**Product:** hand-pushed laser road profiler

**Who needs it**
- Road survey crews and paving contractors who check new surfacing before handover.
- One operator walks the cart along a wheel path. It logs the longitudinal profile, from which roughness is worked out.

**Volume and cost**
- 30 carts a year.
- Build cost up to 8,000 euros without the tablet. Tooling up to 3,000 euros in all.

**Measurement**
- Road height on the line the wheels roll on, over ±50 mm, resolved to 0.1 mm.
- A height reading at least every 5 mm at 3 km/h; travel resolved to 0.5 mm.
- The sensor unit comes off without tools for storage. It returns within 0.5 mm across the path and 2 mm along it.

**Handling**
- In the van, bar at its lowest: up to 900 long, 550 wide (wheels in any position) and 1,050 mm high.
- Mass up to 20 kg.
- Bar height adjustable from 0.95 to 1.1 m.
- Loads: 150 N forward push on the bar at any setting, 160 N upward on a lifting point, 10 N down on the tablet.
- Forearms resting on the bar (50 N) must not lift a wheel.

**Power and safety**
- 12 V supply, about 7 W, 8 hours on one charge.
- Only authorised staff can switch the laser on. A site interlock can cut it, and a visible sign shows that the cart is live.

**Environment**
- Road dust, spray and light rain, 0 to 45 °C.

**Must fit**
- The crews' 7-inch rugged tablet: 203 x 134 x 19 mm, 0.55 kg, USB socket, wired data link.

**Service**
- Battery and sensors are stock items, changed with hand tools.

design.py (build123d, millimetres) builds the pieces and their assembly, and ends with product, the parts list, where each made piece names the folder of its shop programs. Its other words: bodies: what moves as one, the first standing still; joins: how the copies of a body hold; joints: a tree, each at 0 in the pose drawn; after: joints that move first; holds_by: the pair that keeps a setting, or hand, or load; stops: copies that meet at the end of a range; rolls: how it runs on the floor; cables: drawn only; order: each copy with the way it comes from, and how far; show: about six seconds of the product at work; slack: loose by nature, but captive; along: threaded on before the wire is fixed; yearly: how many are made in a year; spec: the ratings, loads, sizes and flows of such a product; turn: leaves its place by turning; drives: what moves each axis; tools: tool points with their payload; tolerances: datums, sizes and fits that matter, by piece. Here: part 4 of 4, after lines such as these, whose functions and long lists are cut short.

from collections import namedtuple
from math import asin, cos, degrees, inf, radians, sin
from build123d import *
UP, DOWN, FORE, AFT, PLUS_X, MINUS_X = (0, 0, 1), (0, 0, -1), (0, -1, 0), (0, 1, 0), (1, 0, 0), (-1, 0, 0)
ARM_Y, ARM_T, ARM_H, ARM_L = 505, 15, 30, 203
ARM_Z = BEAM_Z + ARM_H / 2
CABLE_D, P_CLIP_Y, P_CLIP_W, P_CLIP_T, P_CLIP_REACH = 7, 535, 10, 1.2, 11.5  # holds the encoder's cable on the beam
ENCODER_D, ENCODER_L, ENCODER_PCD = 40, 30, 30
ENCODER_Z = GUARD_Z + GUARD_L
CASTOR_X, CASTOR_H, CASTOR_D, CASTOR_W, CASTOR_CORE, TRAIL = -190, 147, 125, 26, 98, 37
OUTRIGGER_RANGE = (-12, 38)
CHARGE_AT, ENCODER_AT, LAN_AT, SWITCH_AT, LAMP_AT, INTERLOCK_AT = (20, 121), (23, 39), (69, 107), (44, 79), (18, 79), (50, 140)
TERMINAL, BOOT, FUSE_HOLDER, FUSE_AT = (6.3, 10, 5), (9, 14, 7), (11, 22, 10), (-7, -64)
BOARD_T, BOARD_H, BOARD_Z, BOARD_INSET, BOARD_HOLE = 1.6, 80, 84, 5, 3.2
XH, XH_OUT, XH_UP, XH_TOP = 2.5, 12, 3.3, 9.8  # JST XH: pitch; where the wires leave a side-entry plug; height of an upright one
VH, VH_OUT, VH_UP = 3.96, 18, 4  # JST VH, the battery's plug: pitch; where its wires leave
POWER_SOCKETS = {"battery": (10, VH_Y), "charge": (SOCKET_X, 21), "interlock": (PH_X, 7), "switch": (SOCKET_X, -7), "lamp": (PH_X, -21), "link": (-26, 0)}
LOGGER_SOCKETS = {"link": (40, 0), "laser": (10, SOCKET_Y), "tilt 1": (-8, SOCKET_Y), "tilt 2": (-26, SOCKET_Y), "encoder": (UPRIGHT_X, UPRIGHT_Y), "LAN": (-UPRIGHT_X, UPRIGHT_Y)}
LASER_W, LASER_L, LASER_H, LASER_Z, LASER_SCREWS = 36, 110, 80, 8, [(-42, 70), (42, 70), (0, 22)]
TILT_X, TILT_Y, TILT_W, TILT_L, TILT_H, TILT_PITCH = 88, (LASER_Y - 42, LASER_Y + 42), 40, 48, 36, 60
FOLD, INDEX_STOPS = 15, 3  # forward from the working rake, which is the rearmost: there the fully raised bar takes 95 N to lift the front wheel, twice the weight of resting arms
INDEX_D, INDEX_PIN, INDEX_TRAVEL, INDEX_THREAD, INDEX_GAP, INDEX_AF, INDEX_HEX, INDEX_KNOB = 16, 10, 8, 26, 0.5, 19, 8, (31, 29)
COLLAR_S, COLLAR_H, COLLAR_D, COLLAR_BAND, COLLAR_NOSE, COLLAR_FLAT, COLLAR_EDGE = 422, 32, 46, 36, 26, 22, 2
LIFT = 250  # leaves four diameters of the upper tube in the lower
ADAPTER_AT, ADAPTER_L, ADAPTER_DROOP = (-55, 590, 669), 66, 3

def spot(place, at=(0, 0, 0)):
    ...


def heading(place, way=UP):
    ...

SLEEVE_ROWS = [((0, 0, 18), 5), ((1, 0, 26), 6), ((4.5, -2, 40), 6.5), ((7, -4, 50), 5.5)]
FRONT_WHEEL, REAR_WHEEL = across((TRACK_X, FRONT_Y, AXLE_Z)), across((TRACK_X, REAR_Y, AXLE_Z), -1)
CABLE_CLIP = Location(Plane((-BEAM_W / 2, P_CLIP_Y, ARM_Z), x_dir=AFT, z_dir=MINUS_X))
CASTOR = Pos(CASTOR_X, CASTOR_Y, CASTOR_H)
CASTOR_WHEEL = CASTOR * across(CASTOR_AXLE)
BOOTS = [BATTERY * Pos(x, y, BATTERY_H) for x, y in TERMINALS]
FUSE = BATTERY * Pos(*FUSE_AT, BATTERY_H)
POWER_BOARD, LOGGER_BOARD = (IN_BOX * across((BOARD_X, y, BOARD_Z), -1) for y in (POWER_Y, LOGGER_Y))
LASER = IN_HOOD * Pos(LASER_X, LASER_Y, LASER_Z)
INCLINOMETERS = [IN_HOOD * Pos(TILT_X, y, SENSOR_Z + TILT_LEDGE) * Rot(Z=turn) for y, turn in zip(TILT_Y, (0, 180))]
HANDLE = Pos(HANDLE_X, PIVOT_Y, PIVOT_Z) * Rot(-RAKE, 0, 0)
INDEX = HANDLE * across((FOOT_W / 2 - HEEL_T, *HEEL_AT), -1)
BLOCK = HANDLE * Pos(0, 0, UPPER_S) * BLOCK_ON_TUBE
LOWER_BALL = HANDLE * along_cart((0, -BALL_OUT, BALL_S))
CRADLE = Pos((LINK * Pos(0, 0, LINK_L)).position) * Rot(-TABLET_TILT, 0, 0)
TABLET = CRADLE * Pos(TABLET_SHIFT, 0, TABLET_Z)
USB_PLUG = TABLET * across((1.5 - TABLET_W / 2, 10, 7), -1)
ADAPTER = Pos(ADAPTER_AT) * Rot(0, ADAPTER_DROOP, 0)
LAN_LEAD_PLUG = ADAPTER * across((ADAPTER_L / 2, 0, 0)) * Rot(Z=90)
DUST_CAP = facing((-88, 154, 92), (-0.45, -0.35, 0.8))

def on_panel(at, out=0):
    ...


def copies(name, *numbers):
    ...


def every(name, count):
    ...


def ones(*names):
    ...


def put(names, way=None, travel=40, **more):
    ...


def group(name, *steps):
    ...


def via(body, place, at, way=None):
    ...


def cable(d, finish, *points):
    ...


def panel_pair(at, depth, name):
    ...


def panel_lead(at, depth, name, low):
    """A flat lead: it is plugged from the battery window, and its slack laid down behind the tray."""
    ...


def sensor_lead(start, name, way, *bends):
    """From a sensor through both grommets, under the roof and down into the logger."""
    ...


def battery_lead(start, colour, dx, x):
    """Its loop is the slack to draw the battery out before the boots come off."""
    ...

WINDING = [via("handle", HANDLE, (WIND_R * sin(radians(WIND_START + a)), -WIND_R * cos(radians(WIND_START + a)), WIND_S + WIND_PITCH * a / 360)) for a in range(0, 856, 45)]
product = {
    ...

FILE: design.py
    "joints": [
        {"name": "front wheel", "type": "hinge", "on": "chassis", "moves": "front wheel", "at": spot(FRONT_WHEEL), "axis": PLUS_X},
        {"name": "rear wheel", "type": "hinge", "on": "chassis", "moves": "rear wheel", "at": spot(REAR_WHEEL), "axis": PLUS_X},
        {"name": "outrigger", "type": "slide", "on": "chassis", "moves": "outrigger", "at": [CASTOR_X, ARM_Y, ARM_Z], "axis": PLUS_X, "range": OUTRIGGER_RANGE, "holds_by": ones("Castor post", "Outrigger arm")},
        {"name": "swivel", "type": "hinge", "on": "outrigger", "moves": "castor fork", "at": spot(CASTOR), "axis": UP},
        {"name": "castor wheel", "type": "hinge", "on": "castor fork", "moves": "castor wheel", "at": spot(CASTOR_WHEEL), "axis": PLUS_X},
        {"name": "handle rake", "type": "hinge", "on": "chassis", "moves": "handle", "at": spot(HANDLE), "axis": PLUS_X, "range": [0, FOLD], "after": {"index pin": INDEX_TRAVEL}, "holds_by": ones("Handle foot", "Handle quadrant")},
        {"name": "index pin", "type": "slide", "on": "handle", "moves": "index pin", "at": spot(INDEX), "axis": MINUS_X, "range": [0, INDEX_TRAVEL], "holds_by": ones("Index pin", "Index plunger")},
        {"name": "handle height", "type": "slide", "on": "handle", "moves": "handlebar", "at": spot(HANDLE, (0, 0, COLLAR_S)), "axis": heading(HANDLE), "range": [0, LIFT], "holds_by": ones("Handle collar", "Upper tube")},
        {"name": "lower ball", "type": "ball", "on": "handle", "moves": "mount arm", "at": spot(LOWER_BALL), "axis": heading(LOWER_BALL, DOWN), "range": {"tilt": [-6, 6], "lean": [-120, 18], "turn": [-180, 20]},
         "holds_by": ones("Base ball", "Mount shell")},
        {"name": "upper ball", "type": "ball", "on": "mount arm", "moves": "tablet", "at": spot(CRADLE), "axis": heading(CRADLE), "range": {"tilt": [-5, 5], "lean": [-120, 28], "turn": [-180, 180]},
         "after": {"lower ball.lean": -40}, "holds_by": ones("Cradle ball", "Mount shell")},  # the tablet turns all round once the arm is leaned clear of the tube
        {"name": "key", "type": "hinge", "on": "chassis", "moves": "key", "at": spot(on_panel(SWITCH_AT)), "axis": FORE, "range": [0, 90], "holds_by": ones("Switch key", "Key switch")},
        {"name": "dust cap", "type": "ball", "on": "chassis", "moves": "dust cap", "at": spot(DUST_CAP, (0, 0, 13)), "axis": UP, "slack": True},
    ],
    "stops": [
        *({"joint": "outrigger", "at": at, "between": ["Slot nut-13", stop]} for at, stop in zip(OUTRIGGER_RANGE, every("Stop screw", 2))),
        *({"joint": "handle rake", "at": at, "between": ones("Rake lever stud", "Handle quadrant")} for at in (0, FOLD)),
        {"joint": "handle height", "at": 0, "between": ones("Upper tube", "Cross bolt")},
        {"joint": "handle height", "at": LIFT, "between": ones("Upper tube", "Key screw")},
    ],
    "rolls": {"along": FORE, "wheels": [["front wheel", "Tyre-1"], ["rear wheel", "Tyre-2"], ["castor wheel", "Castor tyre-1"]]},
    "tools": [{"on": "Tablet clip-1", "at": spot(TABLET), "payload_kg": 0.55}],
    "drives": [],
    # No axis is driven, so there is no motor, power brake, fan or stop button.
    # 12 V, 0.6 A: battery, a 5 A fuse at its plus terminal, the power board's 3 A fuse, the panel's key switch, a reverse diode and a cut-off that opens under 10.8 V; it feeds the lamp, both inclinometers and the 5 V converter.
    # The cut-off closes softly, with 1.5 A of inrush at most, and senses the battery through an 8 ms filter.
    # Charging, 13.7 to 14.7 V, 2 A, from an automatic lead-acid charger: the socket reaches the battery through a 3 A fuse of its own and nothing else.
    # 12 V for the laser, 0.25 A: through a transistor that the logger switches. Its drive returns to 0 V through the interlock cap; the socket's shell, and with it the housing, is at 0 V.
    # 5 V, 0.3 A: converter on the power board, over the link cable to the logger and the encoder; 3.3 V, 0.15 A: regulator on the logger, for its Ethernet chip.
    # Laser and inclinometers: one screened cable each through the grommets to the logger's 16-bit converters (860 samples a second: one a millimetre at 3 km/h). Encoder: cable, panel plug and lead to the logger's counter inputs.
    # The inclinometers also feel the push; the logger takes it out with the acceleration that the encoder gives, and their zero is set by running a line both ways.
    # Only plugs with the same pin-out are alike: both inclinometers' (XH 4) and both ends of the link (XH 6). The laser's (XH 5) fits only the interlocked socket, and the battery's is the only VH.
    # Tablet (its own battery): USB lead, LAN adapter, LAN cable round the handle, panel plug and lead to the logger. The adapter's own lead is short: it is unplugged before the tablet is turned round or folded away.
    "cables": [
        cable(CABLE_D, "#20242e rubber", via("chassis", on_panel(ENCODER_AT), (0, 0, 50), UP), (-90, 104, 214), (-74, 98, 215), (-55, 103, 218), (-35, 115, 227), (-9, 128, 251), (13, 149, 293), (21, 175, 343), (35, 222, 370), (44, 264, 370), (42, 320, 347), (35, 385, 344),
              (32, 428, 369), (40, 459, 366), (40, 474, 336), (30, 473, 296), (10, 474, 266), (-14, 496, 254), (-20, 528, 232), via("chassis", CABLE_CLIP, (0, -8, CABLE_D / 2 + P_CLIP_T), AFT), via("chassis", CABLE_CLIP, (0, 8, CABLE_D / 2 + P_CLIP_T), AFT),
              (-27, 527, 146), via("chassis", REAR_WHEEL, (0, ENCODER_D / 2 + 8, ENCODER_Z + ENCODER_L - 8), FORE)),
        cable(5, "black rubber", via("chassis", on_panel(LAN_AT), (0, 0, 66), UP), (-47, 92, 281.5), (-36, 88, 284), (-22, 94, 290), (9, 125, 310), (28, 150, 342), (40, 190, 363), (52, 238, 377), (54, 284, 377), (49, 335, 374), (41, 380, 374), (38, 428, 378), (24, 458, 373),
              (8, 474, 332), (0, 484, 288), *(via("handle", HANDLE, at) for at in ((-40, 2, 58), (-35, 19, 88), (-22, 19, 124))), *WINDING, via("handle", HANDLE, (22, -20, 416)), via("handle", HANDLE, (30, -22, 448)), via("handle", HANDLE, (16, -34, 467)),
              *[via("handle", LAN_LEAD_PLUG, at) for at, _ in SLEEVE_ROWS[:0:-1]], via("handle", LAN_LEAD_PLUG, (0, 0, 23), DOWN)),
        cable(3.5, "black rubber", via("tablet", USB_PLUG, (0, 0, 31), UP), ["tablet", [-130, 556, 716]], ["handle", [-116, 580, 684]], via("handle", ADAPTER, (-ADAPTER_L / 2 - 6, 0, 0), PLUS_X)),
        cable(2, "red plastic", via("chassis", BOOTS[0], (0, BOOT[1] / 2, 3.5), AFT), via("chassis", BOOTS[0], (7.5, 18, 4), PLUS_X), via("chassis", FUSE, (0, FUSE_HOLDER[1] / 2, 4), FORE)),
        battery_lead(via("chassis", FUSE, (0, -FUSE_HOLDER[1] / 2, 4), FORE), "red plastic", -VH / 2, 30),
        battery_lead(via("chassis", BOOTS[1], (0, -BOOT[1] / 2, 3.5), FORE), "black plastic", VH / 2, 46),
        *panel_pair(CHARGE_AT, 14, "charge"), *panel_pair(INTERLOCK_AT, 12, "interlock"), *panel_pair(SWITCH_AT, 28, "switch"), *panel_pair(LAMP_AT, 18, "lamp"),
        panel_lead(ENCODER_AT, 14, "encoder", 18), panel_lead(LAN_AT, 18, "LAN", 9),  # a five-way ribbon and a flat two-pair network cable
        cable(1.2, "grey plastic", via("chassis", POWER_BOARD, (*POWER_SOCKETS["link"], BOARD_T), UP), via("chassis", POWER_BOARD, (*POWER_SOCKETS["link"], BOARD_T + XH_TOP), UP),  # six-way ribbon
              via("chassis", POWER_BOARD, (POWER_SOCKETS["link"][0] - 5, 0, BOARD_T + XH_TOP + 5), MINUS_X), via("chassis", LOGGER_BOARD, (LOGGER_SOCKETS["link"][0] + 5, 0, BOARD_T + XH_TOP + 5), MINUS_X),
              via("chassis", LOGGER_BOARD, (*LOGGER_SOCKETS["link"], BOARD_T + XH_TOP), DOWN), via("chassis", LOGGER_BOARD, (*LOGGER_SOCKETS["link"], BOARD_T), DOWN)),
        sensor_lead(via("chassis", LASER, (0, LASER_L / 2 + 12, 55), AFT), "laser", 1, (66, 364, 282), (62, 362, 303)),
        sensor_lead(via("chassis", INCLINOMETERS[0], (0, 12, -TILT_H - 8), DOWN), "tilt 1", 0, (120, 272, 255), (124, 340, 262), (92, 360, 306)),
        sensor_lead(via("chassis", INCLINOMETERS[1], (0, 12, -TILT_H - 8), DOWN), "tilt 2", 2, (112, 332, 258), (108, 362, 276), (88, 366, 304)),
        cable(2, "nickel", via("chassis", on_panel(INTERLOCK_AT), (0, 0, 22)), via("chassis", on_panel(INTERLOCK_AT), (0, -9, 26)), via("chassis", on_panel(INTERLOCK_AT), (-4, -26, 18)), via("chassis", on_panel(CHARGE_AT), (20, 8, 10)), via("chassis", on_panel(CHARGE_AT), (10, 10, 4.6))),
        cable(2, "nickel", via("chassis", on_panel(CHARGE_AT), (0, 0, 19)), via("chassis", on_panel(CHARGE_AT), (-1, -9, 23)), via("chassis", on_panel(CHARGE_AT), (-4, -24, 13)), via("chassis", on_panel(CHARGE_AT), (-10, -10, 4.6))),
        cable(2, "nickel", via("key", on_panel(SWITCH_AT), (0, 0, 27)), via("chassis", on_panel(SWITCH_AT), (-6, -14, 22)), via("chassis", on_panel(SWITCH_AT), (-14, -20, 13)), via("chassis", on_panel(SWITCH_AT), (-15, 0, 10)), via("chassis", on_panel(CHARGE_AT), (11, -20, 7)), via("chassis", on_panel(CHARGE_AT), (10, -10, 4.6))),
        cable(2, "nickel", via("chassis", on_panel(ENCODER_AT), (10, -10, 4.6)), via("chassis", on_panel(ENCODER_AT), (10, -20, 10)), (-90, 156, 150), via("dust cap", DUST_CAP, (0, 0, 13))),
    ],
    "order": [
        group("top frame", put(ones("Front crossbar")), put(ones("Spine") + every("Lifting rail", 2), AFT), put(ones("Rear crossbar"), AFT),
              put(ones("Front bar cap", "Rear bar cap"), MINUS_X), put(["Front bar cap-2", "Rear bar cap-2"], PLUS_X), put(every("Knob sleeve", 2), UP, 50), put(every("Saddle", 2), DOWN)),
        group("tray", put(ones("Battery tray")), put(every("Tray bearer", 2), DOWN)),
        group("inner half", put(ones("Control inner")), put(every("Board standoff", 8), PLUS_X, 12)),
        group("outer half", put(ones("Control outer")), put(every("Cover standoff", 8), PLUS_X, 12)),
        group("rim", put(ones("Panel rim")), put(every("Panel standoff", 4), AFT, 12)),
        group("control box", put(["@inner half"]), put(["@rim"], FORE, 50), put(["@tray"], MINUS_X, 100), put(["@outer half"], MINUS_X, 120), put(ones("Control back"), AFT)),
        group("hood wall", put(ones("Hood outer")), put(copies("Clinch nut", 3, 4), DOWN, 130)),
        group("hood", put(ones("Hood inner")), put(copies("Clinch nut", 1, 2), path=[[0, 0, -10], [150, 0, 0]]), put(["@hood wall"], PLUS_X, 150), put(ones("Laser collar"), UP, 130), put(["Grommet-2"], UP)),
        group("sensors", put(ones("Laser hanger")), put(every("Hanger dowel", 2), UP), put(ones("Sensor plate"), UP), put(every("Hanger screw", 2), UP), put(every("Inclinometer", 2), DOWN, 60),
              put(every("Inclinometer screw", 4), DOWN), put(ones("Laser head"), MINUS_X, 60), put(every("Laser screw", 3), MINUS_X, 60)),
        group("panel", put(ones("Connector panel")), put(ones("Blank gasket"), FORE), put(ones("Blank plate", "Charge socket", "Encoder socket", "LAN socket", "Key switch", "Switch key", "Lamp bezel", "Lamp lens", "Interlock socket"), FORE),
              put(ones("Switch nut", "Lamp nut", "Interlock nut"), AFT), put(every("Blank screw", 4) + every("Socket screw", 12), FORE)),
        group("holder", put(ones("Battery holder")), put(ones("Battery pad"), DOWN)),
        group("battery", put(ones("Battery")), put(ones("Battery strap"), UP, 90), put(every("Terminal boot", 2) + ones("Battery fuse"), UP)),
        group("cover", put(ones("Side cover")), put(ones("Battery keeper"), PLUS_X), put(every("Keeper screw", 2), MINUS_X)),
        group("sensor unit", put(["@top frame"]), put(ones("Laser lid"), DOWN), put(["@control box"], DOWN),
              put(ones("Grommet", "Vent"), PLUS_X, 10), put(ones("Vent nut"), path=[[-10, 0, 0], [0, 0, -30], [-110, 0, 0]]), put(every("Spine plate", 2), UP), put(every("Spine plate screw", 4), UP),
              put(["@sensors"], DOWN, 130), put(every("Sensor plate screw", 4), UP, 15), put(["@hood"], DOWN, 130), put(every("Hood screw", 4), UP, 15),
              put(ones("Power board"), path=[[-8, 0, 0], [0, 20, 4], [-110, 0, 0]]), put(ones("Logger board"), path=[[-8, 0, 0], [0, -8, 4], [-110, 0, 0]]), put(every("Board screw", 8), MINUS_X, 10),
              put(["@holder"], path=[[0, 0, -40], [-60, 0, 0]]), put(every("Holder screw", 2), UP, 12), put(ones("Panel gasket"), FORE, 50), put(["@panel"], FORE, 90), put(every("Panel screw", 4), FORE, 50),
              # every lead is now plugged into its board, through the empty battery window
              put(["@battery"], MINUS_X, 90), put(ones("Cover gasket"), MINUS_X), put(["@cover"], MINUS_X), put(every("Cover screw", 8), MINUS_X)),
        group("front fork", put(ones("Front hub")), put(ones("Tyre"), in_place="poured"), put(ones("Wave washer"), PLUS_X), put(["Bearing inner ring-2", "Bearing outer ring-2"], PLUS_X), put(ones("Inner spacer"), MINUS_X, 60),
              put(ones("Bearing inner ring", "Bearing outer ring"), MINUS_X), put(ones("Front axle"), PLUS_X, 70), put(["Outer spacer-1"], MINUS_X), put(["Outer spacer-2"], PLUS_X),
              put(["Front cheek-1"], MINUS_X), put(["Front cheek-2"], PLUS_X), put(["Axle screw-1"], MINUS_X), put(["Axle screw-2"], PLUS_X), put(copies("Cheek dowel", 1, 2, 3, 4), UP),
              put(ones("Front fork plate"), UP), put(every("Front cheek screw", 8), UP), put(ones("Fork strip"), UP), put(every("Strip screw", 2), UP), put(copies("Fork dowel", 1, 2), UP)),
        group("rear wheel", put(ones("Rear hub")), put(["Tyre-2"], in_place="poured")),
        group("rear fork", put(ones("Rear axle")), put(ones("Key"), FORE, 15), put(["@rear wheel"], MINUS_X, 90), put(["Rear cheek-1"], MINUS_X), put(["Rear cheek-2"], PLUS_X),
              put(["Bearing inner ring-3", "Bearing outer ring-3"], PLUS_X), put(["Bearing inner ring-4", "Bearing outer ring-4"], MINUS_X), put(["Circlip-1"], PLUS_X), put(["Circlip-2"], MINUS_X),
              put(copies("Cheek dowel", 5, 6, 7, 8), UP), put(ones("Rear fork plate"), UP), put(every("Rear cheek screw", 8), UP), put(copies("Fork dowel", 3, 4), UP), put(ones("Handle base"), UP), put(every("Base screw", 4), UP),
              put(every("Quadrant dowel", 2), PLUS_X), put(ones("Handle quadrant"), PLUS_X), put(every("Quadrant screw", 2), PLUS_X)),
        group("encoder", put(ones("Encoder guard")), put(ones("Encoder", "Encoder shaft"), MINUS_X), put(every("Encoder screw", 3), PLUS_X, 45)),
        group("pedestal 1", put(["Pedestal-1"]), put(["Pedestal dowel-1"], DOWN)),
        group("pedestal 2", put(["Pedestal-2"]), put(["Pedestal dowel-2"], DOWN)),
        group("outrigger", put(ones("Outrigger arm")), put(copies("Slot nut", 11, 12), PLUS_X, 60), put(["Slot nut-13"], MINUS_X, 50), put(every("Stop screw", 2), AFT), put(ones("Arm cap"), MINUS_X)),
        group("handle foot", put(ones("Handle foot")), put(ones("Lower tube"), heading(HANDLE), 70), put(ones("Cross bolt"), heading(HANDLE, FORE), 60)),
        group("handlebar", put(ones("Upper tube")), put(ones("T block"), heading(BLOCK)), put(ones("Handlebar"), MINUS_X, 160), put(ones("Lock screw", "Set screw"), heading(BLOCK, FORE)), put(["Grip-1"], MINUS_X, 110), put(["Grip-2"], PLUS_X, 110)),
        put(ones("Main beam")), put(copies("Slot nut", 1, 2, 5, 6), FORE, 290), put(copies("Slot nut", 3, 4, 7, 8, 9, 10) + ones("Clip nut"), AFT, 170), put(["Beam cap-1"], FORE), put(["Beam cap-2"], AFT),
        put(["@front fork", "@rear fork"], DOWN, 110), put(every("Fork bolt", 4), DOWN), put(["@pedestal 1", "@pedestal 2"], UP), put(every("Pedestal bolt", 4), UP),
        put(ones("Coupling"), MINUS_X), put(["Coupling screw-1"], FORE), put(["@encoder"], MINUS_X, 50), put(every("Guard screw", 3), MINUS_X, 50), put(["Coupling screw-2"], FORE), put(every("Guard plug", 2), FORE, 10),
        put(ones("Cable clip"), MINUS_X), put(ones("Clip screw"), MINUS_X),
        put(ones("Arm bracket"), MINUS_X), put(copies("Bracket screw", 1, 2), MINUS_X, 60), put(["@outrigger"], MINUS_X, 60), put(copies("Bracket screw", 3, 4), FORE),
        put(ones("Castor post"), FORE), put(ones("Lever washer"), FORE), put(ones("Lever", "Lever stud"), FORE), put(ones("Castor head", "Castor fork", "Castor core", "Castor tyre"), DOWN),
        put(["@sensor unit"], UP, 180), put(every("Unit knob", 2) + every("Unit knob stud", 2), UP, 70),
        put(["@handle foot"], heading(HANDLE), 120), put(ones("Pivot screw"), PLUS_X), put(ones("Rake washer"), PLUS_X), put(ones("Rake lever", "Rake lever stud"), PLUS_X), put(ones("Index plunger", "Index pin"), MINUS_X),
        put(ones("Handle collar"), heading(HANDLE)), put(["@handlebar"], heading(HANDLE), 400), put(ones("Key screw", "Pinch screw"), PLUS_X), put(ones("Height knob", "Height knob stud"), PLUS_X),
        put(ones("Ball stud", "Base ball"), heading(HANDLE, FORE)), put(["Mount shell-1"], MINUS_X),
        put(ones("Cradle", "Cradle ball", "Tablet clip") + every("Jaw tip", 4) + every("Finger post", 4), PLUS_X), put(["Mount shell-2"], PLUS_X),
        put(ones("Mount bolt"), MINUS_X, 60), put(ones("Wing knob"), PLUS_X), put(ones("Tablet", "Screen"), heading(CRADLE)),
        put(ones("USB plug"), MINUS_X), put(ones("LAN lead plug", "Red sleeve"), MINUS_X, 150), put(ones("LAN adapter"), heading(ADAPTER, MINUS_X)),
        put(ones("Charge cap", "Interlock cap", "Encoder plug", "LAN plug", "Dust cap"), FORE),
    ],
    "show": [
        {"move": {"index pin": INDEX_TRAVEL}, "seconds": 0.3},
        {"move": {"handle rake": FOLD, "outrigger": OUTRIGGER_RANGE[0]}, "seconds": 0.7},
        {"move": {"handle height": 150, "handle rake": 0, "lower ball.lean": -10, "upper ball.lean": 25}, "seconds": 1},
        {"move": {"index pin": 0}, "seconds": 0.3},
        {"light": True, "seconds": 0.3},
        {"move": {"swivel": 180, "roll": 150}, "seconds": 1.2},
        {"move": {"roll": 1200}, "seconds": 3, "steady": True},
    ],
    "tolerances": {"together": [["Handle base", "Handle quadrant"]]},  # screwed together for their dowel holes, and kept as a pair
    "spec": {"grams": 18000, "volts": 12, "watts": 7, "run_hours": 8,
             "loads": [{"on": "Handlebar-1", "newtons": 150, "way": FORE}, {"on": "Lifting rail-1", "newtons": 160, "way": UP}, {"on": "Tablet-1", "newtons": 10, "way": DOWN}]},
}
